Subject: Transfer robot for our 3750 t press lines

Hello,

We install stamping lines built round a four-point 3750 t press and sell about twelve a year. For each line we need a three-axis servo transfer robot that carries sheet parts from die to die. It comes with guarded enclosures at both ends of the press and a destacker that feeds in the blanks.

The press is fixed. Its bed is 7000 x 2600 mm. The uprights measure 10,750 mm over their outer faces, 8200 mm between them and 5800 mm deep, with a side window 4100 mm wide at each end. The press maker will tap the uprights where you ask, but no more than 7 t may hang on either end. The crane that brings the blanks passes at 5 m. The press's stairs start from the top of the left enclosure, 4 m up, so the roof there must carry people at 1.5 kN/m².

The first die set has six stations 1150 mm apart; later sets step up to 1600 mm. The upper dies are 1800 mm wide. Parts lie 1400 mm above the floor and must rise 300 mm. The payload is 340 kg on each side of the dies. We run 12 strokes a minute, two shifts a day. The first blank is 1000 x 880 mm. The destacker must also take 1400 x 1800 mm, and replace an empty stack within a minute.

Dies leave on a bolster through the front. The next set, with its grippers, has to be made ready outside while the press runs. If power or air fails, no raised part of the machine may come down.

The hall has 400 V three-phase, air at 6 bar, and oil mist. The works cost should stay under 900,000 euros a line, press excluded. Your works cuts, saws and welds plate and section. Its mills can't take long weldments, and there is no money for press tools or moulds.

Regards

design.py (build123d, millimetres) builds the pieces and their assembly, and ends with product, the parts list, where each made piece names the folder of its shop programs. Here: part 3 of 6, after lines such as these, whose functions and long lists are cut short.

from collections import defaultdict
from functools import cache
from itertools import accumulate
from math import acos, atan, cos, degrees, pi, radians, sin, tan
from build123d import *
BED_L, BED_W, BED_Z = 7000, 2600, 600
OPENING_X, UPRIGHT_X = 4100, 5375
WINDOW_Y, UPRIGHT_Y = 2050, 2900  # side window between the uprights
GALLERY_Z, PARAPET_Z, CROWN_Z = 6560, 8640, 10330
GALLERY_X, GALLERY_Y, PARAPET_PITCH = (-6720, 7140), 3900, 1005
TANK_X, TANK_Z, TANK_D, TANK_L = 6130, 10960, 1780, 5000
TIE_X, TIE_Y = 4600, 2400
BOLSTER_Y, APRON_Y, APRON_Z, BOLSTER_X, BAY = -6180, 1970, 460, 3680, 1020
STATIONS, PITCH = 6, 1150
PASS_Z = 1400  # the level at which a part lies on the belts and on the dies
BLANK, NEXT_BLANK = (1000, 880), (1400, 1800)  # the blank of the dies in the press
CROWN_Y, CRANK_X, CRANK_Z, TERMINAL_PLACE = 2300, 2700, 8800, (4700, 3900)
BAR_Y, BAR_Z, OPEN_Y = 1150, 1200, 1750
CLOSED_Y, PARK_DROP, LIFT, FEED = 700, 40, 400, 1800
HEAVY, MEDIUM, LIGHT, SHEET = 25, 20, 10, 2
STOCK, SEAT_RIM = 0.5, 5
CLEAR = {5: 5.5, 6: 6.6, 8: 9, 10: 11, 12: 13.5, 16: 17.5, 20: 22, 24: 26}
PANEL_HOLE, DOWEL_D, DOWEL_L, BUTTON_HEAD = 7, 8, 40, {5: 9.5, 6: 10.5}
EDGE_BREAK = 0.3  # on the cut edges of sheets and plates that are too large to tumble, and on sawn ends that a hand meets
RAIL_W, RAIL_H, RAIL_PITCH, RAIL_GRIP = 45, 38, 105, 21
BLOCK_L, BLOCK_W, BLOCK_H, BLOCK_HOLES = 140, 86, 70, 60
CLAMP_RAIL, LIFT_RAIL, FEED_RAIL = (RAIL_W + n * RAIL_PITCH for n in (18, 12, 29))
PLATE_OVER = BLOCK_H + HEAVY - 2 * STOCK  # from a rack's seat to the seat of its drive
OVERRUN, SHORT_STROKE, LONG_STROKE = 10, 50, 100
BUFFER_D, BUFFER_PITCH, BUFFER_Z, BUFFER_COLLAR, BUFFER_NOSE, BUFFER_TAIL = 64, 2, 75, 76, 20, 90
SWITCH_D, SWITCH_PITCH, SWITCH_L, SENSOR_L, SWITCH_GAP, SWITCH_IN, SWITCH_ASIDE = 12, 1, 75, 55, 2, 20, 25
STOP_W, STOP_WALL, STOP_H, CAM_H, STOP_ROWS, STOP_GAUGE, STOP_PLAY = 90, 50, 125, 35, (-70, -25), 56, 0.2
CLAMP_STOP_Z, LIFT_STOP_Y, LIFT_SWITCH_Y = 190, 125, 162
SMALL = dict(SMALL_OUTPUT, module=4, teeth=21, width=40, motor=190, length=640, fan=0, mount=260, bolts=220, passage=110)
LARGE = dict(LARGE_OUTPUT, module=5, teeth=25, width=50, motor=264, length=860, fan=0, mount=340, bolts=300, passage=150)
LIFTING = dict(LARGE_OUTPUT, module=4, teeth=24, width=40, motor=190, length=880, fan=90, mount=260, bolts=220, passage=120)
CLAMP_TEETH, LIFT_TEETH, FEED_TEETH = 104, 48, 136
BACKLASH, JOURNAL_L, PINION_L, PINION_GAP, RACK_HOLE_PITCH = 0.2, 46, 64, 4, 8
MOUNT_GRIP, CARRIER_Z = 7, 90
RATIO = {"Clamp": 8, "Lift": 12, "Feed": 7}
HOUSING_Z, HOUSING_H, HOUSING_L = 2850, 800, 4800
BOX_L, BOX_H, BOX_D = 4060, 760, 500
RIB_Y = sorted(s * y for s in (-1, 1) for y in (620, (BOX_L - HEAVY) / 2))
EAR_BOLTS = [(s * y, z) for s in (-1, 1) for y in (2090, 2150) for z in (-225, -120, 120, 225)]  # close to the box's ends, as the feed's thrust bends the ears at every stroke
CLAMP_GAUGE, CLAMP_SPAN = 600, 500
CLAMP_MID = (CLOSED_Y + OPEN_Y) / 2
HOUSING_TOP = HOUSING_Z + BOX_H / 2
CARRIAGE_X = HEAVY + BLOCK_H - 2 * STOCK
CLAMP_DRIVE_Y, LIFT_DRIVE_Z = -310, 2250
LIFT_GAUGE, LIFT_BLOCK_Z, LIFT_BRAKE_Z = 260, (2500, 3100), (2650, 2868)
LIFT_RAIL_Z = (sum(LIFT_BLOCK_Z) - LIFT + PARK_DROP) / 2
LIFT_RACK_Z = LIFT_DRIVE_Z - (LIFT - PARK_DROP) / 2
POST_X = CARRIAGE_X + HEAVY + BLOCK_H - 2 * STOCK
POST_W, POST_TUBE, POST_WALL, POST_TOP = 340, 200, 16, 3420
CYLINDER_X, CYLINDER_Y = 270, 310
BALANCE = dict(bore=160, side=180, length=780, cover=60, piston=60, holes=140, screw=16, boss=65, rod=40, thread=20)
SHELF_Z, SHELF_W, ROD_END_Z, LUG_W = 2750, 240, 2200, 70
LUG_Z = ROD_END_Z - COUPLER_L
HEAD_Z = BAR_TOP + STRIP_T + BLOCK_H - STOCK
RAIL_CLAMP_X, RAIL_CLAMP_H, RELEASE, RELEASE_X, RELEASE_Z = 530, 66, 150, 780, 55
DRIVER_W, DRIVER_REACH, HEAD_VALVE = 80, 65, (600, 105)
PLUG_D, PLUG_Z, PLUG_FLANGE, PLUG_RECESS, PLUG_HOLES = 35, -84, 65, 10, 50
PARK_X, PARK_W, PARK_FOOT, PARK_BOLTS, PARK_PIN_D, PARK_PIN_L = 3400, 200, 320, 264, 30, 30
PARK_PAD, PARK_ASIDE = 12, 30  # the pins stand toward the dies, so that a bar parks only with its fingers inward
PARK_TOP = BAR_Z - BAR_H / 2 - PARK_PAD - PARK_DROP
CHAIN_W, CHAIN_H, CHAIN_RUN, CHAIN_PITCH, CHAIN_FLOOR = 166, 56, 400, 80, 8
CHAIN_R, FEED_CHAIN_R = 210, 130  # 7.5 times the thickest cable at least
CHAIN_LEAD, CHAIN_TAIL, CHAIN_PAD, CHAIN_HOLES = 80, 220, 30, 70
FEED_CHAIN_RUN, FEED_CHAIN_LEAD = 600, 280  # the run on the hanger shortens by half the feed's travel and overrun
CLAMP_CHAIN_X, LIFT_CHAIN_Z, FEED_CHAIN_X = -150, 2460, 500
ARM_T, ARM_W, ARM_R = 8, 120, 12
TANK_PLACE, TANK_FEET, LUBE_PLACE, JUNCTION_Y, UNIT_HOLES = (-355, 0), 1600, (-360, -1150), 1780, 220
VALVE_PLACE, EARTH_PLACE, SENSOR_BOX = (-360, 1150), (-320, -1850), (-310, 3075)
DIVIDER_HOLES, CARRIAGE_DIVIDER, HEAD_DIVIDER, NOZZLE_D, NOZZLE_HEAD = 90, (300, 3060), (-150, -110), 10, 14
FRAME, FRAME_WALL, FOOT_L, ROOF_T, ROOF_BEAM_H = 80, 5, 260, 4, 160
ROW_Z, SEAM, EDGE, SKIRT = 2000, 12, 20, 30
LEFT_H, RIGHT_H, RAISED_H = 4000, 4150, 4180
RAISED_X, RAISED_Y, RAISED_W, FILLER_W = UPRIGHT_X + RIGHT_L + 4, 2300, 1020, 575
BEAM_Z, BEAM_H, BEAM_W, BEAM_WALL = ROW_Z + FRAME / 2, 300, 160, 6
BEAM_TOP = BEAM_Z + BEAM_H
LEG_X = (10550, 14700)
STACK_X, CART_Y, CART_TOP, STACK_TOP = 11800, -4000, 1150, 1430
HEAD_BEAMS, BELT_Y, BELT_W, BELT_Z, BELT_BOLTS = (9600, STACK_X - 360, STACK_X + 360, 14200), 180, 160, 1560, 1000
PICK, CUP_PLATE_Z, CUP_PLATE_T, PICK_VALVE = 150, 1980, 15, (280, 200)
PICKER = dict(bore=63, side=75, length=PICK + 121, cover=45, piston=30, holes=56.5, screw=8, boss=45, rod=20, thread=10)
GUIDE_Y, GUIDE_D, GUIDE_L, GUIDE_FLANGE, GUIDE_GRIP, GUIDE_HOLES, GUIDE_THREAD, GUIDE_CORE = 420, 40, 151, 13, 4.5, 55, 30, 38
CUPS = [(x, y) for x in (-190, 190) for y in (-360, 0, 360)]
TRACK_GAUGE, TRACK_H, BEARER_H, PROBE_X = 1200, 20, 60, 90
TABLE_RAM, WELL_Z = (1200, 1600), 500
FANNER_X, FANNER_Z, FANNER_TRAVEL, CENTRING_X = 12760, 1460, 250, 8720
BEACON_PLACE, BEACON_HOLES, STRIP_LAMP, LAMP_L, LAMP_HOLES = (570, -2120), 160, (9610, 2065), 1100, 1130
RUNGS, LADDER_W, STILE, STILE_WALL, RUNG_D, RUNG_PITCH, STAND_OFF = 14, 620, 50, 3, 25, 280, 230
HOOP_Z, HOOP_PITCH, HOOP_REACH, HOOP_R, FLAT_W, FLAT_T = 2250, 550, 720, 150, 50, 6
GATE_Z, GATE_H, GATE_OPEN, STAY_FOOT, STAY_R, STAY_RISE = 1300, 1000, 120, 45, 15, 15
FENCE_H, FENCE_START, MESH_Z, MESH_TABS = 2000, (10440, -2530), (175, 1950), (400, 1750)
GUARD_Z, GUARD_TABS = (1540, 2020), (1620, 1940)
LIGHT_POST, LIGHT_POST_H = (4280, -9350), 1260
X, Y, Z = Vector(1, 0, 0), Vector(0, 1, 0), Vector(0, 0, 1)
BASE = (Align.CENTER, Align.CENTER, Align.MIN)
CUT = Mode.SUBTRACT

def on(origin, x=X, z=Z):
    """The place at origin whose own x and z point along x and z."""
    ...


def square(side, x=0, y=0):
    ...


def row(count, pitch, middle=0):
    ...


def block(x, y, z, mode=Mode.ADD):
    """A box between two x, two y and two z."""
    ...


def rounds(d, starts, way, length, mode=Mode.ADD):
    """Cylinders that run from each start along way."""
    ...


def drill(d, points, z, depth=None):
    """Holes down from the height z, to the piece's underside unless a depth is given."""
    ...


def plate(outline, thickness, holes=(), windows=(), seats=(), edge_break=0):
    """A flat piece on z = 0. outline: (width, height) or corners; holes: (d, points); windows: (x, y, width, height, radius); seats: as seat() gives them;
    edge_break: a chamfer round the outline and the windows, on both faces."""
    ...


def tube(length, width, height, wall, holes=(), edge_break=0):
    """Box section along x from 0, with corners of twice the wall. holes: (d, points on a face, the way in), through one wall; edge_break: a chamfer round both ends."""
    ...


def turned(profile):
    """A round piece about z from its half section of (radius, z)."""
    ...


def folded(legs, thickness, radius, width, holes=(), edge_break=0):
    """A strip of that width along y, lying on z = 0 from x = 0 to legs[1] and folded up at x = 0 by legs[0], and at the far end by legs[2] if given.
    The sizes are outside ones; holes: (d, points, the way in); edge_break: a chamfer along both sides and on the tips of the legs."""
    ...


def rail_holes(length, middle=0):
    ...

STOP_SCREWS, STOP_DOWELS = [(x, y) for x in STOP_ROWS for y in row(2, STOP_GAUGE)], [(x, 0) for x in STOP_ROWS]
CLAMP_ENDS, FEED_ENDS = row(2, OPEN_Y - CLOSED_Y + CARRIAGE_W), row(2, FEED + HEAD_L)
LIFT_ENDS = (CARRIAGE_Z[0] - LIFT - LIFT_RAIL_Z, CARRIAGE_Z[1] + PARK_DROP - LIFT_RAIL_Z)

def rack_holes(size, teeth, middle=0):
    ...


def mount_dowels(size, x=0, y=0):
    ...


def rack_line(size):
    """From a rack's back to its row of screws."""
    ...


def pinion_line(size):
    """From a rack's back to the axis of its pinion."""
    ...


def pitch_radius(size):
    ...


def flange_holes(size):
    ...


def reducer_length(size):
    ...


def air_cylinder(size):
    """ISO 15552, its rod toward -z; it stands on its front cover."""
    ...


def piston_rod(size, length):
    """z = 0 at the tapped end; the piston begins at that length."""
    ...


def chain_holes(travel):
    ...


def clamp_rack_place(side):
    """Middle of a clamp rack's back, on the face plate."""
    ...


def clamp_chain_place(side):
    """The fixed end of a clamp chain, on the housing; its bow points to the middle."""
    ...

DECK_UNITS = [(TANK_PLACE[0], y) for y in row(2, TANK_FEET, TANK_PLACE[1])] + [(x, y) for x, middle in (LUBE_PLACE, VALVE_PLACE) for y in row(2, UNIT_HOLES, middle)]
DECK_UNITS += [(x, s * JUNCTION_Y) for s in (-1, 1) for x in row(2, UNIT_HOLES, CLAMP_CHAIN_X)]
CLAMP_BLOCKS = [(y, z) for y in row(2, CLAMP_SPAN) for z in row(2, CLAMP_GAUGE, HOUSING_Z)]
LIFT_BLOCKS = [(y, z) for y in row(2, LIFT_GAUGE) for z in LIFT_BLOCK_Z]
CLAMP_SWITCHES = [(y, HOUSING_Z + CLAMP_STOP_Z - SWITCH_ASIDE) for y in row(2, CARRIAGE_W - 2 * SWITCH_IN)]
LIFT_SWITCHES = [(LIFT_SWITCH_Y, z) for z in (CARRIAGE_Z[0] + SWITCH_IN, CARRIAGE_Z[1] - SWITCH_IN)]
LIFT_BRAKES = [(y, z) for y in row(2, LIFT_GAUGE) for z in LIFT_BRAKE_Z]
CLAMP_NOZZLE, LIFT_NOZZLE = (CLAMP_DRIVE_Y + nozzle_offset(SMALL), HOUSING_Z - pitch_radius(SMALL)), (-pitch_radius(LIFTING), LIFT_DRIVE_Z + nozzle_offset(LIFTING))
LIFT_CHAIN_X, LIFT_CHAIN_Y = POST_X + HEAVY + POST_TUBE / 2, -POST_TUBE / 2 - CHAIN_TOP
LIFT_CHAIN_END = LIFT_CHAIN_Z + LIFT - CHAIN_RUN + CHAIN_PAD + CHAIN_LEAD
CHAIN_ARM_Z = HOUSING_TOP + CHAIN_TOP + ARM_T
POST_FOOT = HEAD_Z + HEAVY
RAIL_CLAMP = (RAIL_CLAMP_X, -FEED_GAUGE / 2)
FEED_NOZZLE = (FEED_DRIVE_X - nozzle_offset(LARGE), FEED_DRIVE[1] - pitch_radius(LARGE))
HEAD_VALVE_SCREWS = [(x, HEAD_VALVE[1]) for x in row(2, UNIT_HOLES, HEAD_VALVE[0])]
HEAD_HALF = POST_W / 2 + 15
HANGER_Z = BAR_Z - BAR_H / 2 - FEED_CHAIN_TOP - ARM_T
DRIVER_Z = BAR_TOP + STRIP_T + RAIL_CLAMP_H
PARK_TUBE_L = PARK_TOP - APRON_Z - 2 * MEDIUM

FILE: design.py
# ======== Ladders and fence

@cache
def make_ladder_stile():
    return tube(LEFT_H - LIGHT, STILE, STILE, STILE_WALL, edge_break=EDGE_BREAK)


@cache
def make_long_stile():
    return tube(RAISED_H - LIGHT, STILE, STILE, STILE_WALL, edge_break=EDGE_BREAK)


@cache
def make_ladder_rung():
    return turned([(0, 0), (RUNG_D / 2, 0), (RUNG_D / 2, LADDER_W - STILE), (0, LADDER_W - STILE)])


HOOP_W = LADDER_W + STILE + 2 * FLAT_T


@cache
def make_ladder_hoop():
    return folded((HOOP_REACH, HOOP_W, HOOP_REACH), FLAT_T, HOOP_R, FLAT_W, edge_break=EDGE_BREAK)


@cache
def make_ladder_stay():
    return folded((STAND_OFF + STILE / 2, STAY_FOOT + 25), LIGHT, STAY_R, FLAT_W, [(CLEAR[8], [(STAY_FOOT, 0, 0)], Z)])


@cache
def make_fence_post():
    """Tapped on all four faces, for panels in any direction."""
    ways = [Y, -Y, Z, -Z]
    holes = [(5, [X * z - way * (FRAME / 2) + X.cross(way) * side for z in MESH_TABS for side in (-EDGE, EDGE)], way) for way in ways]
    return tube(FENCE_H, FRAME, FRAME, FRAME_WALL, holes)


@cache
def make_fence_shoe():
    """Pressed steel foot with a socket for the post."""
    with BuildPart() as shoe:
        block(row(2, 200), row(2, 200), (0, 8))
        with BuildSketch(Plane.XY.offset(8)):
            Rectangle(150, 150)
        with BuildSketch(Plane.XY.offset(170)):
            Rectangle(FRAME + 12, FRAME + 12)
        loft()
        block(row(2, FRAME), row(2, FRAME), (0, 170), CUT)
        drill(CLEAR[12], square(172), 8)
    return shoe.part


@cache
def make_post_cap():
    with BuildPart() as cap:
        block(row(2, FRAME + 4), row(2, FRAME + 4), (0, 14))
        with BuildSketch():
            RectangleRounded(FRAME - 2 * FRAME_WALL, FRAME - 2 * FRAME_WALL, FRAME_WALL)
        extrude(amount=-25)
    return cap.part


def mesh(span, z, tabs, post):
    """A framed wire panel between two posts that stand span apart; its four lugs lie on their faces, at z = 0."""
    width, height, middle = span - post - 10, z[1] - z[0], sum(z) / 2
    lugs = [(x, level) for x in row(2, span - post + 2 * EDGE) for level in tabs]
    with BuildPart() as part:
        with BuildSketch(Plane.XY.offset(-16)):
            with Locations((0, middle)):
                Rectangle(width, height)
                with GridLocations(0, (height - 25) / 2, 1, 2):
                    Rectangle(width - 50, (height - 25) / 2 - 25, mode=CUT)
        extrude(amount=20)
        with Locations(*((x, middle, -6) for x in row(int(width // 70), 70))):
            Box(4, height - 20, 4)
        with Locations(*((0, level, -2.5) for level in row(max(height // 580, 1) * 2, 250, middle))):
            Box(width - 20, 4, 4)
        with Locations(*((x - x / abs(x) * 14, level, 0) for x, level in lugs)):
            Box(56, 40, 4, align=BASE)
        drill(PANEL_HOLE, lugs, 4)
    return part.part


@cache
def make_mesh(span):
    return mesh(span, MESH_Z, MESH_TABS, FRAME)


@cache
def make_upper_guard():
    return mesh(LEG_X[1] - LEG_X[0], GUARD_Z, GUARD_TABS, BEAM_W)


@cache
def make_light_post():
    with BuildPart() as post:
        block(row(2, 360), row(2, 260), (0, 16))
        with BuildSketch():
            RectangleRounded(290, 180, 50)
        extrude(amount=LIGHT_POST_H)
        block((-30, 30), (-90, -60), (60, LIGHT_POST_H), CUT)
    return post.part


@cache
def make_light_post_band():
    with BuildPart() as band:
        with BuildSketch():
            RectangleRounded(320, 210, 65)
            RectangleRounded(290, 180, 50, mode=CUT)
        extrude(amount=50)
    return band.part


@cache
def make_safety_column():
    """One side of a light curtain that is muted for what passes through by rights; its window looks along +x."""
    with BuildPart() as column:
        block(row(2, 140), row(2, 140), (0, 12))
        block(row(2, 90), row(2, 90), (0, 1950))
        block((35, 45), row(2, 40), (150, 1900), CUT)
    return column.part


def pedestal(width, depth, low, high):
    """A control box on a floor column; its front is y = -depth / 2."""
    with BuildPart() as part:
        block(row(2, 160), row(2, 160), (0, 10))
        block(row(2, 50), row(2, 50), (0, low))
        block(row(2, width), row(2, depth), (low, high))
    return part.part


@cache
def make_stop_column():
    return pedestal(90, 90, 1100, 1200)


@cache
def make_cart_station():
    return pedestal(300, 90, 1090, 1480)


@cache
def make_beacon():
    body = turned([(0, 0), (92, 0), (92, 8), (45, 8), (20, 40), (20, 110), (60, 120), (60, 220), (35, 250), (0, 250)])
    with BuildPart() as beacon:
        add(body)
        drill(PANEL_HOLE, [(0, y) for y in row(2, BEACON_HOLES)], 8)
    return beacon.part


@cache
def make_strip_lamp():
    with BuildPart() as lamp:
        Box(LAMP_L, 40, 45, align=BASE)
        fillet(lamp.edges().filter_by(Axis.X).group_by(Axis.Z)[-1], 15)
        block(row(2, LAMP_HOLES + 24), row(2, 24), (0, 4))
        drill(PANEL_HOLE, [(x, 0) for x in row(2, LAMP_HOLES)], 4)
    return lamp.part


# ======== Destacker

GUIDE_PLACES = [(0, y) for y in row(2, 2 * GUIDE_Y)]
CUP_PLATE_TOP, PICK_DECK_TOP = CUP_PLATE_Z + CUP_PLATE_T, BEAM_TOP + MEDIUM
GUIDE_ROD_L = PICK_DECK_TOP + GUIDE_FLANGE + PICK + 2 - CUP_PLATE_TOP
PICK_VALVE_HOLES = [(PICK_VALVE[0], y) for y in row(2, UNIT_HOLES, PICK_VALVE[1])]


@cache
def make_pick_deck():
    """Lies on two destacker beams and carries the cylinder and the guides."""
    return plate((HEAD_BEAMS[2] - HEAD_BEAMS[1] + 100, 2 * GUIDE_Y + 200), MEDIUM, [
        (CLEAR[8], square(PICKER["holes"])), (PICKER["boss"] + 1, [(0, 0)]), (61, GUIDE_PLACES), (8, [p for at in GUIDE_PLACES for p in square(GUIDE_HOLES, *at)] + PICK_VALVE_HOLES)], edge_break=EDGE_BREAK)


@cache
def make_pick_cylinder():
    return air_cylinder(PICKER)


@cache
def make_pick_rod():
    return piston_rod(PICKER, PICK_DECK_TOP - CUP_PLATE_TOP + PICKER["cover"] + PICK + 0.5)


@cache
def make_cup_plate():
    return plate((480, 2 * GUIDE_Y + 100), CUP_PLATE_T, [(CLEAR[10], [(0, 0)]), (CLEAR[12], GUIDE_PLACES), (12, [*CUPS, (PROBE_X, 0)])], [(0, y, 200, 220, 40) for y in (-220, 220)], edge_break=EDGE_BREAK)


@cache
def make_guide_rod():
    with BuildPart() as rod:
        Cylinder(GUIDE_D / 2, GUIDE_ROD_L, align=BASE)
        for z, way in ((0, Z), (GUIDE_ROD_L, -Z)):
            rounds(12, [(0, 0, z)], way, GUIDE_THREAD, CUT)
            rounds(10.2, [(0, 0, z)], way, GUIDE_CORE - 3, CUT)
    return rod.part


@cache
def make_guide_bearing():
    """Double linear ball bearing, size 40; its flange stands on z = 0."""
    with BuildPart() as bearing:
        rounds(60, [(0, 0, GUIDE_FLANGE)], -Z, GUIDE_L)
        Box(75, 75, GUIDE_FLANGE, align=BASE)
        drill(GUIDE_D + 0.04, [(0, 0)], GUIDE_FLANGE, GUIDE_L)
        drill(CLEAR[8], square(GUIDE_HOLES), GUIDE_FLANGE)
        drill(14, square(GUIDE_HOLES), GUIDE_FLANGE, GUIDE_FLANGE - GUIDE_GRIP)
    return bearing.part


@cache
def make_suction_cup():
    """Cup on a sprung stem; z = 0 is the shoulder under its M12 thread."""
    lip = STACK_TOP + PICK - CUP_PLATE_Z
    return turned([(0, lip + 12), (52, lip), (60, lip), (45, lip + 25), (18, lip + 32), (18, lip + 70), (8, lip + 70), (8, -120), (16, -120), (16, 0), (6, 0), (6, 25), (0, 25)])


@cache
def make_thickness_probe():
    """Comes down on the blank with the cups, on a sprung stem, and tells one sheet from two."""
    face = STACK_TOP + PICK - CUP_PLATE_Z
    return turned([(0, face), (21, face), (21, face + 90), (8, face + 90), (8, -120), (16, -120), (16, 0), (6, 0), (6, 25), (0, 25)])


@cache
def make_fanner_stand():
    with BuildPart() as stand:
        block(row(2, 260), row(2, 400), (0, 16))
        block(row(2, 200), row(2, 160), (0, FANNER_Z + 70))
        block(row(2, 200), row(2, 80.2), row(2, 80.2, FANNER_Z), CUT)
    return stand.part


@cache
def make_fanning_magnets():
    """Two magnets beside the top of the stack, which spread its oiled blanks, on an air slide that sets them to the blank's length."""
    face = STACK_X + BLANK[0] / 2 + 3 - FANNER_X
    with BuildPart() as magnets:
        block((face + 60, 110), row(2, 80), row(2, 80, FANNER_Z))
        block((face + 50, face + 80), row(2, 640), row(2, 80, FANNER_Z))
        for y in row(2, 520):
            block((face, face + 50), row(2, 160, y), row(2, 150, FANNER_Z))
    return magnets.part


@cache
def make_cart_track():
    """Two floor rails with a loading bay at each end."""
    length = 2000 - 2 * CART_Y
    with BuildPart() as track:
        for x in row(2, TRACK_GAUGE):
            block(row(2, 60, x), row(2, length), (0, TRACK_H))
        for y in row(6, (length - 100) / 5):
            block(row(2, TRACK_GAUGE), row(2, 100, y), (0, 4))
    return track.part


@cache
def make_overhead_belt():
    """Two magnetic belts that take the blank from the cups, on four yokes; with a double blank they run back to the reject belt."""
    start, end, top = RAISED_X + 160, HEAD_BEAMS[-1] + 250, BEAM_Z - MEDIUM
    with BuildPart() as belts:
        for y in (-BELT_Y, BELT_Y):
            with BuildSketch(Plane.XZ.offset(-y)):
                with Locations(((start + end) / 2, BELT_Z + 100)):
                    SlotOverall(end - start, 200)
            extrude(amount=BELT_W / 2, both=True)
        for x in HEAD_BEAMS:
            block(row(2, 30, x), row(2, 2 * BELT_Y + 120), (BELT_Z + 190, top))
            block(row(2, 100, x), row(2, BELT_BOLTS + 80), (top - HEAVY, top))
        rounds(170, [(start + 110, BELT_Y, BELT_Z + 100)], Y, 520)
        drill(CLEAR[12], [(x, y) for x in HEAD_BEAMS for y in row(2, BELT_BOLTS)], top, HEAVY)
    return belts.part


def conveyor(length, width, top, depth, overhang=0):
    """A belt conveyor on legs, along x from 0, with its gearmotor under one end."""
    with BuildPart() as part:
        block((0, length), row(2, width), (top - depth, top))
        span = length - overhang
        legs = row(2 + length // 3000, (span - 500) / (1 + length // 3000), span / 2)
        with Locations(*((x, y, 0) for x in legs for y in row(2, width - 100))):
            Box(70, 70, top - depth, align=BASE)
        with Locations(*((x, 0, 0.3 * top) for x in legs)):
            Box(50, width - 100, 50)
        rounds(170, [(span - 500, -width / 4, top - depth - 70)], Y, width / 2)
    return part.part


@cache
def make_stack_cart():
    """Rail cart with a well for its lift table."""
    with BuildPart() as cart:
        block(row(2, 1560), row(2, 2000), (110, 900))
        block(row(2, 1360), (-1000, -980), (260, 760), CUT)
        block(*(row(2, side + 0.2) for side in TABLE_RAM), (WELL_Z, CART_TOP), CUT)
        wheels = [(x, y, TRACK_H + 120) for x in row(2, TRACK_GAUGE) for y in row(2, 1500)]
        rounds(240, [(x - 40, y, z) for x, y, z in wheels], X, 80)
        rounds(264, [(x + flange, y, z) for x, y, z in wheels for flange in (-42.5, 30.5)], X, 12)
    return cart.part


@cache
def make_lift_table():
    """Rises as the stack is used up, and so keeps the top blank at one level; the stack lies on three bearers."""
    deck = CART_TOP - BEARER_H
    with BuildPart() as table:
        block(*(row(2, side) for side in TABLE_RAM), (WELL_Z, deck - 80))
        block(row(2, 1600), row(2, 2000), (deck - 80, deck))
        for x in row(3, 400):
            block(row(2, 100, x), row(2, 1700), (deck, CART_TOP))
    return table.part


@cache
def make_blank_stack(size):
    with BuildPart() as stack:
        Box(*size, STACK_TOP - CART_TOP, align=BASE)
    return stack.part


@cache
def make_pump_cabinet():
    """The vacuum pumps' acoustic cabinet; its front is y = 0."""
    with BuildPart() as cabinet:
        block((0, 1700), (0, 1500), (0, BEAM_Z - 10))
        with BuildSketch(Plane.XZ):
            with Locations((430, 1660)):
                RectangleRounded(660, 580, 110)
        extrude(amount=-8, mode=CUT)
        block((1000, 1012), (0, 6), (0, BEAM_Z), CUT)
    return cabinet.part


@cache
def make_cabinet_window():
    with BuildPart() as window:
        with BuildSketch(Plane.XZ):
            with Locations((430, 1660)):
                RectangleRounded(660, 580, 110)
        extrude(amount=-8)
    return window.part


@cache
def make_console():
    """The operator faces +x; x = 0 is the front of the pedestal."""
    with BuildPart() as console:
        block((30, 760), (30, 840), (0, 90))
        with BuildSketch(Plane.XZ):
            Polygon((0, 90), (790, 90), (790, 1550), (200, 1550), (200, 850), (0, 850), align=None)
        extrude(amount=-870)
        block((20, 330), (0, 8), (400, 500), CUT)
    return console.part


@cache
def make_console_desk():
    """Three sloping rows of controls under the touch screen."""
    with BuildPart() as desk:
        with BuildSketch(Plane.XZ.offset(-20)):
            Polygon((200, 880), (200, 1500), (185, 1500), (185, 1300), (0, 1260), (0, 1200), (140, 1170), (0, 1120), (0, 1060), (140, 1030), (0, 980), (0, 920), align=None)
        extrude(amount=-830)
    return desk.part


@cache
def make_stop_button():
    return turned([(0, 0), (12, 0), (12, 18), (20, 18), (20, 28), (12, 34), (0, 34)])



EAR_THREADS = [(s * UPRIGHT_X, y, HOUSING_Z + z) for s in (-1, 1) for y, z in EAR_BOLTS]
ENCODER_THREADS = [(x, CROWN_Y, CRANK_Z) for x in row(2, UNIT_HOLES, CRANK_X)]
PARK_PLACES = [(x, y) for x in row(2, 2 * PARK_X) for y in row(2, 2 * OPEN_Y)]


def railing(plane, start, end, height, bays, bar=40):
    """A flat run of railing on a plane, from one (along, level) to another."""
    (a, low), (b, high) = start, end
    corner = lambda at, up: (at, low + (high - low) * (at - a) / (b - a) + up)
    step = (b - a - bar) / bays
    with BuildSketch(plane) as run:
        Polygon(corner(a, 0), corner(b, 0), corner(b, height), corner(a, height), align=None)
        openings = [Wire.make_polygon([corner(x, z0), corner(x + step - bar, z0), corner(x + step - bar, z1), corner(x, z1)])
                    for x in row(bays, step, (a + b - step + bar) / 2) for z0, z1 in ((100, height * 0.8), (height * 0.8 + bar, height - bar))]
        add([Face(opening) for opening in openings], mode=CUT)
    return run.sketch

@cache
def make_press_frame():
    """Four uprights under the crown, with the tanks' saddles and the beam that carries the stairs."""
    with BuildPart() as frame:
        block(row(2, 2 * UPRIGHT_X), row(2, 2 * CROWN_Y), (GALLERY_Z, CROWN_Z - 150))
        for s in (-1, 1):
            for t in (-1, 1):
                block((s * OPENING_X, s * UPRIGHT_X), (t * WINDOW_Y, t * UPRIGHT_Y), (0, GALLERY_Z + 100))
                block((s * 4050, s * 5150), (t * 1800, t * UPRIGHT_Y), (GALLERY_Z, CROWN_Z))
                block((s * 5150, s * 6700), (t * 1500, t * 1700), (9500, TANK_Z - TANK_D / 2))
                block(row(2, 120, s * 3500), (t * CROWN_Y, t * 2500), (8700, CROWN_Z - 150))
            block(row(2, 520, s * 4780), (-UPRIGHT_Y - 12, -UPRIGHT_Y), (780, 1880))
            rounds(24, [p for p in EAR_THREADS if p[0] * s > 0], -X * s, 60, CUT)
        block((-7900, -UPRIGHT_X), (-2150, -1950), (4150, 4350))
        rounds(8, ENCODER_THREADS, -Y, 20, CUT)
    return frame.part


@cache
def make_press_gallery():
    """The walkway round the crown, behind a parapet of panels."""
    (left, right), y = GALLERY_X, GALLERY_Y
    with BuildPart() as gallery:
        block((left, right), (-y, y), (GALLERY_Z, PARAPET_Z))
        block((left + 60, right - 60), (60 - y, y - 60), (GALLERY_Z + 100, PARAPET_Z), CUT)
        block(row(2, 2 * UPRIGHT_X), row(2, 2 * UPRIGHT_Y), (GALLERY_Z, PARAPET_Z), CUT)
        for x in row(14, PARAPET_PITCH, (left + right) / 2):
            block(row(2, 30, x), (-y, y), (GALLERY_Z + 100, PARAPET_Z), CUT)
        for across in row(8, PARAPET_PITCH):
            block((left, right), row(2, 30, across), (GALLERY_Z + 100, PARAPET_Z), CUT)
        for s in (-1, 1):
            extrude(railing(Plane.XZ.offset(3500), (s * 4600 - 700, GALLERY_Z + 100), (s * 4600 + 700, GALLERY_Z + 100), 2480, 2), amount=40)
    return gallery.part


@cache
def make_press_door():
    """The lifting door of the die space."""
    with BuildPart() as door:
        block(row(2, 8540), (-UPRIGHT_Y - 150, -UPRIGHT_Y), (2100, GALLERY_Z))
        with Locations(*((x, -UPRIGHT_Y - 150, 2100) for x in row(8, 950))):
            Box(10, 10, GALLERY_Z - 2100, align=BASE, mode=CUT)
    return door.part


@cache
def make_press_slide():
    with BuildPart() as slide:
        block(row(2, BED_L), row(2, BED_W), (3100, 4400))
        rounds(500, [(x, y, 4400) for x in row(2, 4600) for y in row(2, 1500)], Z, GALLERY_Z - 4400)
        with Locations(*((x, 0, 2450) for x in row(STATIONS, PITCH))):
            Box(PITCH - 150, 1800, 650, align=BASE)
    return slide.part


@cache
def make_flywheel_guard():
    with BuildPart() as guard:
        with BuildSketch(Plane.XZ.offset(CROWN_Y + 200)):
            Polygon((-1770, 8300), (2225, 8300), (2225, 10400), (-420, 11740), (-1610, 11740), (-1610, 10270), (-1770, 10270), align=None)
        extrude(amount=1300)
        block((-1770, 2225), (-CROWN_Y - 1500, -CROWN_Y - 1440), (10270, 11740), CUT)
        block((-1770, 2225), (-CROWN_Y - 200, -CROWN_Y), (8300, CROWN_Z - 150))
        with BuildSketch(Plane.XZ.offset(CROWN_Y + 1500)):
            Polygon((-700, 8600), (20, 8600), (20, 8950), (-380, 8950), align=None)
            Polygon((420, 8600), (1660, 8600), (1660, 8950), (420, 8950), align=None)
        extrude(amount=-600, mode=CUT)
    return guard.part


@cache
def make_crown_railing():
    """Front and rear, with a raised stretch behind the flywheel guard."""
    level = CROWN_Z - 150
    with BuildPart() as rails:
        block(row(2, 8080), (-CROWN_Y, 60 - CROWN_Y), (level, level + 150))
        for a, b, height, bays in ((-4040, -2150, 1000, 11), (-2150, 2000, 1160, 22), (2000, 4040, 1000, 12)):
            extrude(railing(Plane.XZ.offset(CROWN_Y - 50), (a, level + 150), (b, level + 150), height, bays), amount=40)
    return rails.part


@cache
def make_press_tank():
    """Air tank of the slide's counterbalance, along z."""
    r, end = TANK_D / 2, TANK_L / 2
    with BuildPart() as tank:
        with BuildSketch(Plane.XZ):
            with Locations((0, 500 - end), (0, end - 500)):
                Ellipse(r, 500)
            Rectangle(TANK_D, TANK_L - 1000)
            split(bisect_by=Plane.YZ)
        revolve(axis=Axis.Z)
        rounds(70, [(0, 0, -end - 60)], Z, TANK_L + 120)
    return tank.part


@cache
def make_press_pipe():
    """The flanged elbow from the crown to a tank, along +x and then up."""
    with BuildPart() as pipe:
        rounds(300, [(0, 0, 0)], X, 600)
        rounds(420, [(0, 0, 0), (330, 0, 0)], X, 50)
        with Locations((600, 0, 0)):
            Sphere(200)
        rounds(260, [(600, 0, 0)], Z, 560)
    return pipe.part


@cache
def make_tie_rod_nut():
    return turned([(0, 0), (290, 0), (290, 520), (170, 520), (170, 990), (0, 990)])


@cache
def make_gear_cover():
    return turned([(0, 0), (420, 0), (420, 120), (330, 200), (110, 200), (110, 260), (0, 260)])


@cache
def make_press_stairs():
    """From the left enclosure's roof to a landing, and on up to the gallery."""
    landing, y0, y1 = 4450, -1350, 1150
    with BuildPart() as stairs:
        block((-8600, -6850), (-2150, y0), (4350, landing))
        block((-7550, GALLERY_X[0]), (y1, y1 + 700), (GALLERY_Z - 20, GALLERY_Z + 100))
        for x0, x1, a, b, steps in ((-7550, -6850, (y0, landing), (y1, GALLERY_Z + 100), 12), (-8600, -7950, (-2750, 4150), (-2150, landing), 2)):
            for x in (x0, x1 - 40):
                extrude(railing(Plane.YZ.offset(x), (a[0] - 10, a[1] - 90), (b[0] + 10, b[1] - 90), 1050, steps // 4 + 1), amount=40)
            with Locations(*(((x0 + x1) / 2, *(p + (q - p) * (k + 0.5) / steps for p, q in zip(a, b))) for k in range(steps))):
                Box(x1 - x0 - 40, 200, 60, align=(Align.CENTER, Align.CENTER, Align.MAX))
        extrude(railing(Plane.XZ.offset(2100), (-7900, landing), (-6850, landing), 960, 3), amount=40)
    return stairs.part


@cache
def make_upright_box():
    """Socket box on the face of an upright."""
    with BuildPart() as box:
        Box(260, 300, 110, align=BASE)
        rounds(70, [(x, y, 110) for x, y in square(130)], Z, 40)
    return box.part


@cache
def make_upright_lamp():
    with BuildPart() as lamp:
        Box(50, 160, 120, align=BASE)
        rounds(100, [(0, 70, 80)], Y, 120)
    return lamp.part


@cache
def make_gallery_lamp():
    return turned([(0, 0), (200, 0), (200, 30), (160, 60), (0, 60)])


@cache
def make_crown_lamp():
    return turned([(0, 0), (20, 0), (20, 30), (50, 40), (50, 120), (30, 145), (0, 145)])


@cache
def make_upright_button():
    return turned([(0, 0), (40, 0), (40, 10), (25, 10), (25, 40), (0, 40)])


@cache
def make_light_curtain():
    with BuildPart() as strip:
        Box(70, 60, 2000, align=BASE)
    return strip.part


@cache
def make_bolster():
    """Moving bolster: a ribbed truck on four wheels, with an apron of scrap bays front and rear."""
    with BuildPart() as truck:
        block(row(2, 2 * BOLSTER_X), row(2, 2 * APRON_Y), (90, APRON_Z))
        with Locations(*((x, s * APRON_Y, 190) for x in row(STATIONS, BAY) for s in (-1, 1))):
            Box(BAY - 150, 500, 210, align=BASE, mode=CUT)
        with Locations(*((x, s * 1560, APRON_Z) for x in row(STATIONS + 1, BAY) for s in (-1, 1))):
            Box(130, 520, 190, align=BASE)
        rounds(440, [(x - 140, y, 220) for x in row(2, 2 * PARK_X) for y in row(2, 2300)], X, 280)
        drill(16, [p for at in PARK_PLACES for p in square(PARK_BOLTS, *at)], APRON_Z, 40)
    return truck.part


@cache
def make_bolster_plate():
    """7000 x 2600, with its T-slots."""
    with BuildPart() as bed:
        block(row(2, BED_L), row(2, BED_W), (APRON_Z, BED_Z))
        with Locations(*((x, 0, BED_Z - 45) for x in row(45, 150))):
            Box(36, BED_W, 45, align=BASE, mode=CUT)
    return bed.part


@cache
def make_bolster_bumper():
    """Safety edge before each wheel; its back is y = 0."""
    with BuildPart() as bumper:
        block(row(2, 380), (-120, 0), (30, 230))
    return bumper.part


@cache
def make_scrap_lid():
    with BuildPart() as lid:
        Box(BAY - 150, 480, 25, align=BASE)
    return lid.part


@cache
def make_scrap_guard():
    with BuildPart() as guard:
        block(row(2, 6600), (-APRON_Y - 20, -APRON_Y), (60, 400))
    return guard.part


@cache
def make_die_shoe():
    with BuildPart() as shoe:
        Box(PITCH - 40, 2300, 190, align=BASE)
    return shoe.part


@cache
def make_lower_die():
    """Holder and drawing post; the bars and fingers pass over the holder, and the shovels close under the part's rim."""
    with BuildPart() as die:
        Box(PITCH - 110, 2000, 230, align=BASE)
        block(row(2, 860), row(2, 1000), (230, 480))
        with BuildSketch(Plane.XY.offset(480)):
            RectangleRounded(700, 480, 150)
        extrude(amount=PASS_Z - BED_Z - 190 - 480)
        fillet(die.edges().group_by(Axis.Z)[-1], 60)
    return die.part


# ======== Where each copy goes, on which body, and in what order

places, bodies = defaultdict(list), defaultdict(list)
joins, joints, couples, loops, drives, tools, cables, order, anchored = ([] for _ in range(9))
bodies["frame"] = []


class Kit:
    """A sub-assembly: its place in the product, the body that it belongs to, and its steps."""

    def __init__(self, at=Location(), body="frame", steps=order):
        self.at, self.body, self.steps = at, body, steps

    def point(self, *p):
        return [round(v, 3) for v in (self.at * Pos(*p)).position]

    def way(self, way):
        return [round(v, 6) + 0.0 for v in (self.at * Pos(way)).position - self.at.position]

    def moved(self, at=Location(), body=None):
        return Kit(self.at * at, body or self.body, self.steps)

    def copy(self, piece, at, body=None):
        places[piece].append(self.at * at)
        bodies[body or self.body].append(f"{piece}-{len(places[piece])}")
        return bodies[body or self.body][-1]

    def step(self, names, way, travel):
        """way is the side that the copies come from, or a list of moves from their place outward."""
        coming = {"path": [self.way(move) for move in way]} if isinstance(way, list) else {"from": self.way(way), "travel": travel}
        self.steps.append({"put": names, **(coming if self.steps else {})})
        return names

    def put(self, piece, at, way=Z, travel=400, body=None, **held):
        """Copies of a piece at one place or a list of places; held names a join and the copies that it joins them to."""
        names = [self.copy(piece, p, body) for p in (at if isinstance(at, list) else [at])]
        for batch in ([names] if self.steps else [[name] for name in names]):
            self.step(batch, way, travel)
        joins.extend([name, other, how] for how, others in held.items() for other in ([others] if isinstance(others, str) else others) for name in names)
        return names if isinstance(at, list) else names[0]

    def screw(self, piece, points, way=Z, out=()):
        """Screws whose heads bear at points and look along way; out: further moves to the open."""
        return self.put(piece, [Plane(p, z_dir=way).location for p in points], [way * 80, *out] if out else way, 80)

    def group(self, at=Location(), body=None):
        return Kit(self.at * at, body or self.body, [])

    def fit(self, group, name, way, travel):
        self.steps.append({"group": name, "steps": group.steps})
        self.step(["@" + name], way, travel)


def copy_on(body, piece):
    return next(name for name in bodies[body] if name.startswith(f"{piece}-"))


def lay_rail(kit, piece, length, at):
    """A rail along the x of its place, screwed down."""
    rail = kit.moved(at)
    rail.put(piece, Location(), Z, 200)
    rail.screw("Screw M12x40", [(x, 0, RAIL_GRIP) for x in rail_holes(length)])


def run_blocks(kit, length, at, spots, body, piece="Rail block", end=1):
    """They are pushed on from that end of the rail."""
    for x in spots:
        kit.moved(at).put(piece, Pos(x, 0, 0), [X * (end * (length / 2 + 170) - x), Z * 200], 0, body)


def stop_places(at, ends, stroke):
    return [at * Rot(0, 0, turn) * Pos(abs(reach) + OVERRUN + stroke + BUFFER_NOSE, 0, 0) for turn, reach in zip((180, 0), ends)]


def fit_stops(kit, at, ends, bases, stroke=SHORT_STROKE):
    """An absorber on a stop beyond each end of a travel; bases: the copies that they stand on."""
    piece, absorber = ("Stop", "Absorber") if stroke == SHORT_STROKE else ("Feed stop", "Feed absorber")
    for place, base in zip(stop_places(at, ends, stroke), bases):
        end = kit.moved(place)
        name = end.put(piece, Location(), Z, 200)
        end.screw("Screw M12x40", [(x, y, RAIL_GRIP) for x, y in STOP_SCREWS])
        fit_dowels(end, STOP_DOWELS, 2 - DOWEL_L / 2, name, base)
        end.put(absorber, on((0, 0, BUFFER_Z), Y, -X), [X * -(stroke + BUFFER_TAIL + 10), Z * 200])
        end.put("Absorber nut", on((STOP_WALL, 0, BUFFER_Z), Y, X), [X * (stroke + BUFFER_TAIL - STOP_WALL + 10), Z * 200])


def fit_divider(kit, at):
    divider = kit.moved(at)
    divider.put("Grease divider", Location(), Z, 100)
    divider.screw("Button screw M5x16", [(x, 0, 8) for x in row(2, DIVIDER_HOLES)])


def fit_switch(kit, piece, at, grip=PLATE_OVER - CAM_H - SWITCH_GAP, out=()):
    """A proximity switch, its face at `at`, screwed in until the gap is right and locked by its nut."""
    switch, way = kit.moved(at), [Z * 100, *out] if out else Z
    switch.put(piece, Location(), way, 100)
    switch.put("Switch nut", Pos(0, 0, grip), way, 100)


def fit_dowels(kit, points, z, *joined):
    kit.put("Dowel", [Pos(x, y, z) for x, y in points], Z, 100, press=joined)


def lay_rack(kit, piece, size, teeth, at, base):
    bar = kit.moved(at)
    name = bar.put(piece, Location(), Z, 200)
    bar.screw("Screw M10x40", [(x, rack_line(size), HEAVY) for x in rack_holes(size, teeth)])
    fit_dowels(bar, [(0, rack_line(size))], 2 - DOWEL_L / 2, name, base)
    return name


def fit_chain(kit, run, travel, at, along, bodies_of, way, out=(), out_of_bow=()):
    """An energy chain with its fixed end at `at` and its moving end `along` from there; returns the kits of its two parts, its radius and the length of its moving run."""
    bow, radius, length = ("Feed chain bow", FEED_CHAIN_R, FEED_CHAIN_RUN) if run == "Feed chain" else ("Chain bow", CHAIN_R, CHAIN_RUN)
    still, moving = kit.moved(at, bodies_of[0]), kit.moved(at * Pos(along, 0, 0), bodies_of[1])
    kit.step([still.copy(run, Location()), moving.copy(bow, Location())], way, 300)
    still.screw("Button screw M5x12", [(x, y, 4) for x, y in chain_holes(travel)][:2], Z, out)
    still.screw("Button screw M5x12", [(*chain_holes(travel)[2], 4)])
    moving.screw("Button screw M5x12", [(0, y, CHAIN_FLOOR + CHAIN_H + 2 * radius - 4) for y in row(2, CHAIN_HOLES)], -Z, out_of_bow)
    return still, moving, radius, length


def fit_drive(kit, axis, joint, rack_name, rack_at, along, plug_turn, sense):
    """A gearmotor on its mount, with the pinion in mesh at `along` from the rack's middle.
    sense is 1 if the joint carries the pinion along the rack's +x, and -1 if it carries it the other way."""
    size, kind = {"Clamp": (SMALL, "Small"), "Lift": (LIFTING, "Lift"), "Feed": (LARGE, "Large")}[axis]
    radius = pitch_radius(size)
    seat = kit.moved(rack_at * Pos(along, pinion_line(size), PLATE_OVER))
    unit, spinning = seat.group(Pos(0, 0, MEDIUM)), f"{joint} pinion"
    rolled, case = Rot(0, 0, -degrees(along / radius)), Rot(0, 0, plug_turn)
    motor_name, shaft = unit.copy(f"{axis} motor", case), unit.copy(f"{axis} output shaft", rolled, spinning)
    rotor = unit.copy(f"{axis} rotor", case, f"{joint} rotor")
    unit.step([motor_name, rotor, unit.copy(f"{axis} reducer", case), shaft], Z, 0)
    mount = unit.put(f"{kind} mount", Pos(0, 0, -MEDIUM), -Z, 200)
    unit.screw("Screw M10x25" if size is SMALL else "Screw M12x30", [(x, y, -MOUNT_GRIP) for x, y in flange_holes(size)], -Z)
    hub, face = unit.moved(rolled, spinning), PINION_GAP - PLATE_OVER - MEDIUM
    gear = hub.put(f"{kind} pinion", Pos(0, 0, face), -Z, 120)  # it slides on, with assembly paste on the spline
    hub.put("Small end disc" if size is SMALL else "Large end disc", Pos(0, 0, face), -Z, 60)
    hub.screw(f"End screw M{size['end_screw']}, thread lock", [(0, 0, face)], -Z)
    seat.fit(unit, f"{joint} drive", Z, 300)
    seat.screw("Screw M12x40", [(x, y, MEDIUM) for x, y in square(size["bolts"])])
    fit_dowels(seat, mount_dowels(size), -DOWEL_L / 2, mount, copy_on(kit.body, "Feed head" if size is LARGE else "Carriage plate"))
    for body, z in ((spinning, 0), (f"{joint} rotor", reducer_length(size))):
        joints.append({"name": body, "type": "hinge", "on": kit.body, "moves": body, "at": unit.point(0, 0, z), "axis": unit.way(Z)})
    couples.append({"follows": spinning, "drive": joint, "ratio": -sense * degrees(1 / radius), "between": [gear, rack_name]})
    couples.append({"follows": f"{joint} rotor", "drive": spinning, "ratio": RATIO[axis], "between": [rotor, shaft], "unit": True})
    drives.append({"joint": joint, "by": [motor_name, rotor], "brake": True, **RATINGS[axis]})
    return unit.moved(case)


# Force in N at the rack: motor torque x ratio x 0.9 / pitch radius. At peak the clamp and feed motors give three times their rated torque, and the lifts 1.8 times, which their reducers bear.
# Two lifts share a bar, and each has a balance cylinder that takes 9800 N of its load at 5.2 bar: with all parts, 14200 N on the right and 12500 N on the left.
# A lift motor can do without that air: at 16 strokes a minute and 0.75 g it is asked 17500 N as root mean square, and 11000 N with air.
RATINGS = {"Clamp": {"rated": 5400, "peak": 16000, "speed": 1500},
           "Lift": {"rated": 22500, "peak": 40500, "speed": 1200},
           "Feed": {"rated": 7000, "peak": 21000, "speed": 3000}}


def build_press():
    site = Kit()
    names = [site.copy(piece, Location()) for piece in ("Press frame", "Press gallery", "Press slide", "Flywheel guard", "Press stairs")]
    names += [site.copy("Gear cover", on((x, -CROWN_Y, CRANK_Z), X, -Y)) for x in (-2400, CRANK_X)]
    for side in (-1, 1):
        names.append(site.copy("Upright box", on((side * 4560, -UPRIGHT_Y, 380), X, -Y)))
        names.append(site.copy("Upright lamp", on((side * 4760, -UPRIGHT_Y, 2330), X, -Y)))
        names += [site.copy("Upright button", on((side * 4780 + x, -UPRIGHT_Y - 12, z), X, -Y)) for x, z in ((0, 1250), (-110, 1450), (110, 1450))]
        names.append(site.copy("Light curtain", Pos(side * (OPENING_X + 60), -UPRIGHT_Y - 30, 50)))
        names.append(site.copy("Crown lamp", Pos(side * 3950, 30 - CROWN_Y, CROWN_Z + 1000)))
        names.append(site.copy("Gallery lamp", on((side * 2650, -UPRIGHT_Y - 500, GALLERY_Z), X, -Z)))
    names.append(site.copy("Upright box", on((TERMINAL_PLACE[0], WINDOW_Y, TERMINAL_PLACE[1]), X, -Y)))
    names.append(site.copy("Upright lamp", on((UPRIGHT_X - 80, -UPRIGHT_Y, 3480), X, -Y)))
    for turn in (Rot(0, 0, 0), Rot(0, 0, 180)):
        names += [site.copy("Press door", turn), site.copy("Crown railing", turn)]
        names.append(site.copy("Press tank", turn * on((TANK_X, 0, TANK_Z), X, Y)))
        names += [site.copy("Press pipe", turn * Pos(UPRIGHT_X, y, 9450)) for y in (-2000, 2000)]
        names += [site.copy("Tie rod nut", turn * Pos(TIE_X, y, CROWN_Z)) for y in (-TIE_Y, TIE_Y)]
    site.step(names, Z, 0)
    anchored.append(names[0])
    site.put("Crank encoder", on((CRANK_X, CROWN_Y, CRANK_Z), X, Y), Y, 2000)
    site.screw("Screw M8x20", [(x, y + 8, z) for x, y, z in ENCODER_THREADS], Y)
    for y in (0, BOLSTER_Y):
        truck = site.moved(Pos(0, y, 0))
        names = [truck.copy("Bolster", Location()), truck.copy("Bolster plate", Location())]
        names += [truck.copy("Scrap lid", Pos(x, s * (APRON_Y - 240), APRON_Z)) for x in row(STATIONS, BAY) for s in (-1, 1)]
        names += [truck.copy("Bolster bumper", Rot(0, 0, turn) * Pos(x, -APRON_Y, 0)) for x in row(2, 2 * BOLSTER_X - 380) for turn in (0, 180)]
        if y == 0:
            names.append(truck.copy("Scrap guard", Location()))
            names += [truck.copy(piece, Pos(x, 0, z)) for x in row(STATIONS, PITCH) for piece, z in (("Die shoe", BED_Z), ("Lower die", BED_Z + 190))]
        truck.step(names, -Y, 6000)
        anchored.append(names[0])
        for x, across in PARK_PLACES:
            build_parking_post(truck.moved(Pos(x, across, APRON_Z)), 1 if across < 0 else -1)


def build_parking_post(spot, inward):
    post = spot.group()
    foot = post.put("Parking foot", Location())
    column = post.put("Parking post", on((0, 0, MEDIUM), Z, -Y), weld=foot)
    seat = post.put("Parking seat", on((0, 0, MEDIUM + PARK_TUBE_L), X * inward), weld=column)
    post.put("Parking pin", Pos(0, inward * PARK_ASIDE, PARK_TOP - APRON_Z), Z, 80, press=seat)
    spot.fit(post, f"parking post {len(places['Parking post'])}", Z, 300)
    spot.screw("Bolt M16x50", [(x, y, MEDIUM) for x, y in square(PARK_BOLTS)])


def build_housing(end, name):
    """Returns, for the corner at -y and the one at +y, its rack and the rack's place."""
    box = end.group()
    face = box.put("Housing face", on((0, 0, HOUSING_Z), Y, X))
    middle = (MEDIUM - BOX_D) / 2
    floor = box.put("Housing floor", on((middle, 0, HOUSING_TOP - BOX_H), Y, Z), -X, weld=face)
    ribs = box.put("Housing rib", [on((middle, y + HEAVY / 2, HOUSING_Z), X, -Y) for y in RIB_Y], -X, 600, weld=[face, floor])
    deck = box.put("Housing deck", on((middle, 0, HOUSING_TOP - MEDIUM), Y, Z), Z, weld=[face, ribs[0], ribs[-1]])
    box.put("Housing back", on((-BOX_D, 0, HOUSING_Z), Y, X), -X, weld=[floor, deck])
    corners = []
    for side in (-1, 1):
        carriage = f"{corner_name(end, side)} carriage"
        rails = [on((HEAVY - STOCK, side * CLAMP_MID, z), Y * side, X) for z in row(2, CLAMP_GAUGE, HOUSING_Z)]
        for at in rails:
            lay_rail(box, "Clamp rail", CLAMP_RAIL, at)
        y, z = clamp_rack_place(side)
        rack_at = on((HEAVY - STOCK, y, HOUSING_Z + z), Y, X)
        rack_name = lay_rack(box, "Clamp rack", SMALL, CLAMP_TEETH, rack_at, face)
        for at in rails:
            run_blocks(box, CLAMP_RAIL, at, row(2, CLAMP_SPAN, BAR_Y - CLAMP_MID), carriage)
        fit_stops(box, on((HEAVY, side * CLAMP_MID, HOUSING_Z + CLAMP_STOP_Z), Y, X), CLAMP_ENDS, [face] * 2)
        corners.append((rack_name, rack_at))
    end.fit(box, f"{name} housing", X, 1200)
    end.screw("Bolt M24x70", [(HEAVY, y, HOUSING_Z + z) for y, z in EAR_BOLTS], X)
    return corners


def fit_deck_units(end):
    for piece, spots in (("Junction box", [on((CLAMP_CHAIN_X, s * JUNCTION_Y, HOUSING_TOP), X * s) for s in (-1, 1)]),
                         ("Air tank", [Pos(*TANK_PLACE, HOUSING_TOP)]), ("Grease pump", [on((*LUBE_PLACE, HOUSING_TOP), Y)]),
                         ("Valve terminal", [on((*VALVE_PLACE, HOUSING_TOP), Y)])):
        end.put(piece, spots, [Z * 700, X * 3000])
    end.screw("Screw M8x20", [(x, y, HOUSING_TOP + 8) for x, y in DECK_UNITS], Z, [Z * 620, X * 3000])
    end.screw("Earth screw", [(*EARTH_PLACE, HOUSING_TOP)], Z, [Z * 620, X * 3000])
    wire_deck(end)


def corner_name(end, side):
    x, y, _ = end.point(0, side * BAR_Y, 0)
    return f"{'front' if y < 0 else 'rear'} {'right' if x > 0 else 'left'}"


def build_post(post, driven, carriage):
    head = post.put("Feed head" if driven else "Guide head", Pos(0, 0, HEAD_Z))
    back = post.put("Post plate", on((POST_X, 0, 0), Y, X), weld=head)
    column = post.put("Post tube", on((POST_X + HEAVY + POST_TUBE / 2, 0, POST_FOOT), Z, X), X, weld=[head, back])
    post.put("Inner gusset", on((POST_X, -MEDIUM / 2, POST_FOOT), -X, Y), -X, weld=[head, back])
    post.put("Outer gusset", on((POST_X + HEAVY + POST_TUBE, MEDIUM / 2, POST_FOOT), X, -Y), X, weld=[head, column])
    lug = post.put("Rod lug", Pos(CYLINDER_X, CYLINDER_Y, LUG_Z - HEAVY), Y, weld=column)
    post.put("Lug gusset", on((CYLINDER_X + MEDIUM / 2, POST_TUBE / 2, LUG_Z - HEAVY), Y, -X), Y, weld=[lug, column])
    post.put("Chain hanger", on((FEED_CHAIN_X, -HEAD_HALF - ARM_T, HANGER_Z), Y, Z), -Y, weld=head)
    if driven:
        post.put("Large grease nozzle", Pos(*FEED_NOZZLE, POST_FOOT), Z, 100)
    else:
        post.put("Release bracket", on((RELEASE_X, RAIL_CLAMP[1], POST_FOOT + RELEASE_Z), Y, X), weld=head)
        post.put("Valve terminal", Pos(*HEAD_VALVE, POST_FOOT), Z, 200)
        post.screw("Screw M8x20", [(x, y, POST_FOOT + 8) for x, y in HEAD_VALVE_SCREWS])
    fit_divider(post, Pos(*HEAD_DIVIDER, POST_FOOT))
    fit_stops(post, on((POST_X, LIFT_STOP_Y, LIFT_RAIL_Z), Z, -X), LIFT_ENDS, [back] * 2)
    rails = [on((POST_X + STOCK, y, LIFT_RAIL_Z), Z, -X) for y in row(2, LIFT_GAUGE)]
    for at in rails:
        lay_rail(post, "Lift rail", LIFT_RAIL, at)
    rack_at = on((POST_X + STOCK, -pinion_line(LIFTING), LIFT_RACK_Z), Z, -X)
    rack_name = lay_rack(post, "Lift rack", LIFTING, LIFT_TEETH, rack_at, back)
    for at in rails:
        for z, piece in ((LIFT_BLOCK_Z[1], "Rail block"), (LIFT_BRAKE_Z[1], "Lift brake"), (LIFT_BRAKE_Z[0], "Lift brake"), (LIFT_BLOCK_Z[0], "Rail block")):
            run_blocks(post, LIFT_RAIL, at, [z - LIFT_RAIL_Z], carriage, piece, -1)
    return rack_name, rack_at


def build_corner(end, side, clamp_rack, clamp_rack_at):
    """Carriage, lift post, their two drives and the balance cylinder."""
    name = corner_name(end, side)
    clamp, lift = f"{name} clamp", f"{name} lift"
    corner = end.moved(Pos(0, side * BAR_Y, 0), f"{name} carriage")
    front = CARRIAGE_X + HEAVY
    joints.append({"name": clamp, "type": "slide", "on": "frame", "moves": corner.body, "at": corner.point(CARRIAGE_X, 0, HOUSING_Z),
                   "axis": corner.way(-Y * side), "range": [BAR_Y - OPEN_Y, BAR_Y - CLOSED_Y]})
    joints.append({"name": lift, "type": "slide", "on": corner.body, "moves": f"{name} post", "at": corner.point(POST_X, 0, HOUSING_Z),
                   "axis": [0, 0, 1], "range": [-PARK_DROP, LIFT]})
    carriage = corner.group()
    slab = carriage.put("Carriage plate", on((CARRIAGE_X, 0, 0), Y, X))
    shelf = carriage.put("Cylinder shelf", Pos(CYLINDER_X, CYLINDER_Y, SHELF_Z - MEDIUM), X, weld=slab)
    carriage.put("Shelf gusset", [on((front, y + LIGHT / 2, SHELF_Z), X, -Y) for y in row(2, SHELF_W - 30, CYLINDER_Y)], X, weld=[slab, shelf])
    carriage.put("Chain arm", on((CARRIAGE_X, 0, CHAIN_ARM_Z), -X, -Z), -X, weld=slab)
    carriage.put("Chain plate", on((0, LIFT_CHAIN_Y, 0), X, -Y), X, weld=slab)
    carriage.put("Small grease nozzle", on((front, *CLAMP_NOZZLE), Y, X), X, 100)
    carriage.put("Small grease nozzle", on((CARRIAGE_X, *LIFT_NOZZLE), Y, -X), -X, 100)
    fit_divider(carriage, on((front, *CARRIAGE_DIVIDER), Y, X))
    post = carriage.group(body=f"{name} post")
    lift_rack, lift_rack_at = build_post(post, "right" in name, corner.body)
    carriage.fit(post, f"{name} post", X, 700)
    carriage.screw("Screw M10x40", [(CARRIAGE_X, y, z) for at in LIFT_BLOCKS + LIFT_BRAKES for y, z in square(BLOCK_HOLES, *at)], -X)
    lift_motor = fit_drive(carriage, "Lift", lift, lift_rack, lift_rack_at, LIFT_DRIVE_Z - LIFT_RACK_Z, 180, -1)
    reach = CAM_H + SWITCH_GAP
    for at in [*(on((POST_X - reach, *p), Y, -X) for p in LIFT_SWITCHES), *(on((HEAVY + reach, *p), Y, X) for p in CLAMP_SWITCHES)]:
        fit_switch(carriage, "Overrun switch", at)
    carriage.put("Sensor box", on((front, *SENSOR_BOX), Y, X), X)
    carriage.screw("Button screw M5x16", [(front + 8, y, SENSOR_BOX[1]) for y in row(2, UNIT_HOLES, SENSOR_BOX[0])], X)
    lift_chain = fit_chain(carriage, "Lift chain", LIFT + PARK_DROP, on((LIFT_CHAIN_X, LIFT_CHAIN_Y, LIFT_CHAIN_END), -Z, Y),
                           LIFT_CHAIN_END - LIFT_CHAIN_Z, (corner.body, post.body), X)
    corner.fit(carriage, f"{name} corner", X, 1500)
    corner.screw("Screw M10x40", [(front, y, z) for at in CLAMP_BLOCKS for y, z in square(BLOCK_HOLES, *at)], X)
    clamp_motor = fit_drive(end.moved(body=corner.body), "Clamp", clamp, clamp_rack, clamp_rack_at, side * (BAR_Y - CLAMP_MID), 90, -side)
    corner.put("Rod coupler", Pos(CYLINDER_X, CYLINDER_Y, LUG_Z), X, body=post.body)
    corner.moved(body=post.body).screw("Bolt M20x55", [(CYLINDER_X, CYLINDER_Y, LUG_Z - HEAVY)], -Z)
    barrel = corner.copy("Balance cylinder", Pos(CYLINDER_X, CYLINDER_Y, SHELF_Z))
    corner.step([barrel, corner.copy("Balance rod", Pos(CYLINDER_X, CYLINDER_Y, ROD_END_Z), post.body)], [Z * 600, X * 3000], 0)
    corner.screw("Bolt M16x50", [(x, y, SHELF_Z - MEDIUM) for x, y in square(BALANCE["holes"], CYLINDER_X, CYLINDER_Y)], -Z)
    fixed_end = clamp_chain_place(side)
    clamp_chain = fit_chain(end, "Clamp chain", OPEN_Y - CLOSED_Y, fixed_end, abs(fixed_end.position.Y) - BAR_Y, ("frame", corner.body),
                            [X * -500, Z * 600, X * 3000], [Z * 620, Y * side * 3000], [X * -700, Y * side * 3000])
    return corner, side, end, clamp_motor, lift_motor, clamp_chain, lift_chain


def fit_plug(coupling):
    coupling.put("Bar plug", Pos(0, PLUG_Z, 0), Z, 100)
    coupling.screw("Button screw M5x12", [(x, PLUG_Z, 4 - PLUG_RECESS) for x in row(2, PLUG_HOLES)])


def fit_release(head, side):
    """With the centre bar parked and its lock open, the cylinder draws the clamped end bar 150 back, clear of the stud."""
    driver, y, level = head.moved(body=f"{side} release"), RAIL_CLAMP[1], POST_FOOT + RELEASE_Z
    face, out = RAIL_CLAMP_X + DRIVER_REACH, [Y * -300, X * 4000]
    barrel, rod = head.step([head.copy("Release cylinder", on((RELEASE_X + MEDIUM, y, level), Z, X)), driver.copy("Release rod", on((face, y, level), Z, X))], X, 500)
    head.screw("Screw M8x35", [(RELEASE_X, u, z) for u, z in square(PICKER["holes"], y, level)], -X, [Z * 200, *out])
    driver.put("Clamp driver", on((face, y, DRIVER_Z), -X), [X * -5, Z * 200, *out])
    driver.screw("Screw M10x25", [(*p, DRIVER_Z + LIGHT) for p in square(BLOCK_HOLES, *RAIL_CLAMP)], Z, [Z * 120, *out])
    driver.screw("Screw M10x40", [(face - LIGHT, y, level)], -X, out)
    joints.append({"name": driver.body, "type": "slide", "on": head.body, "moves": driver.body, "at": head.point(face, y, level), "axis": head.way(X), "range": [0, RELEASE]})
    drives.append({"joint": driver.body, "by": [barrel, rod], "rated": 1500, "peak": 1680, "speed": 100})
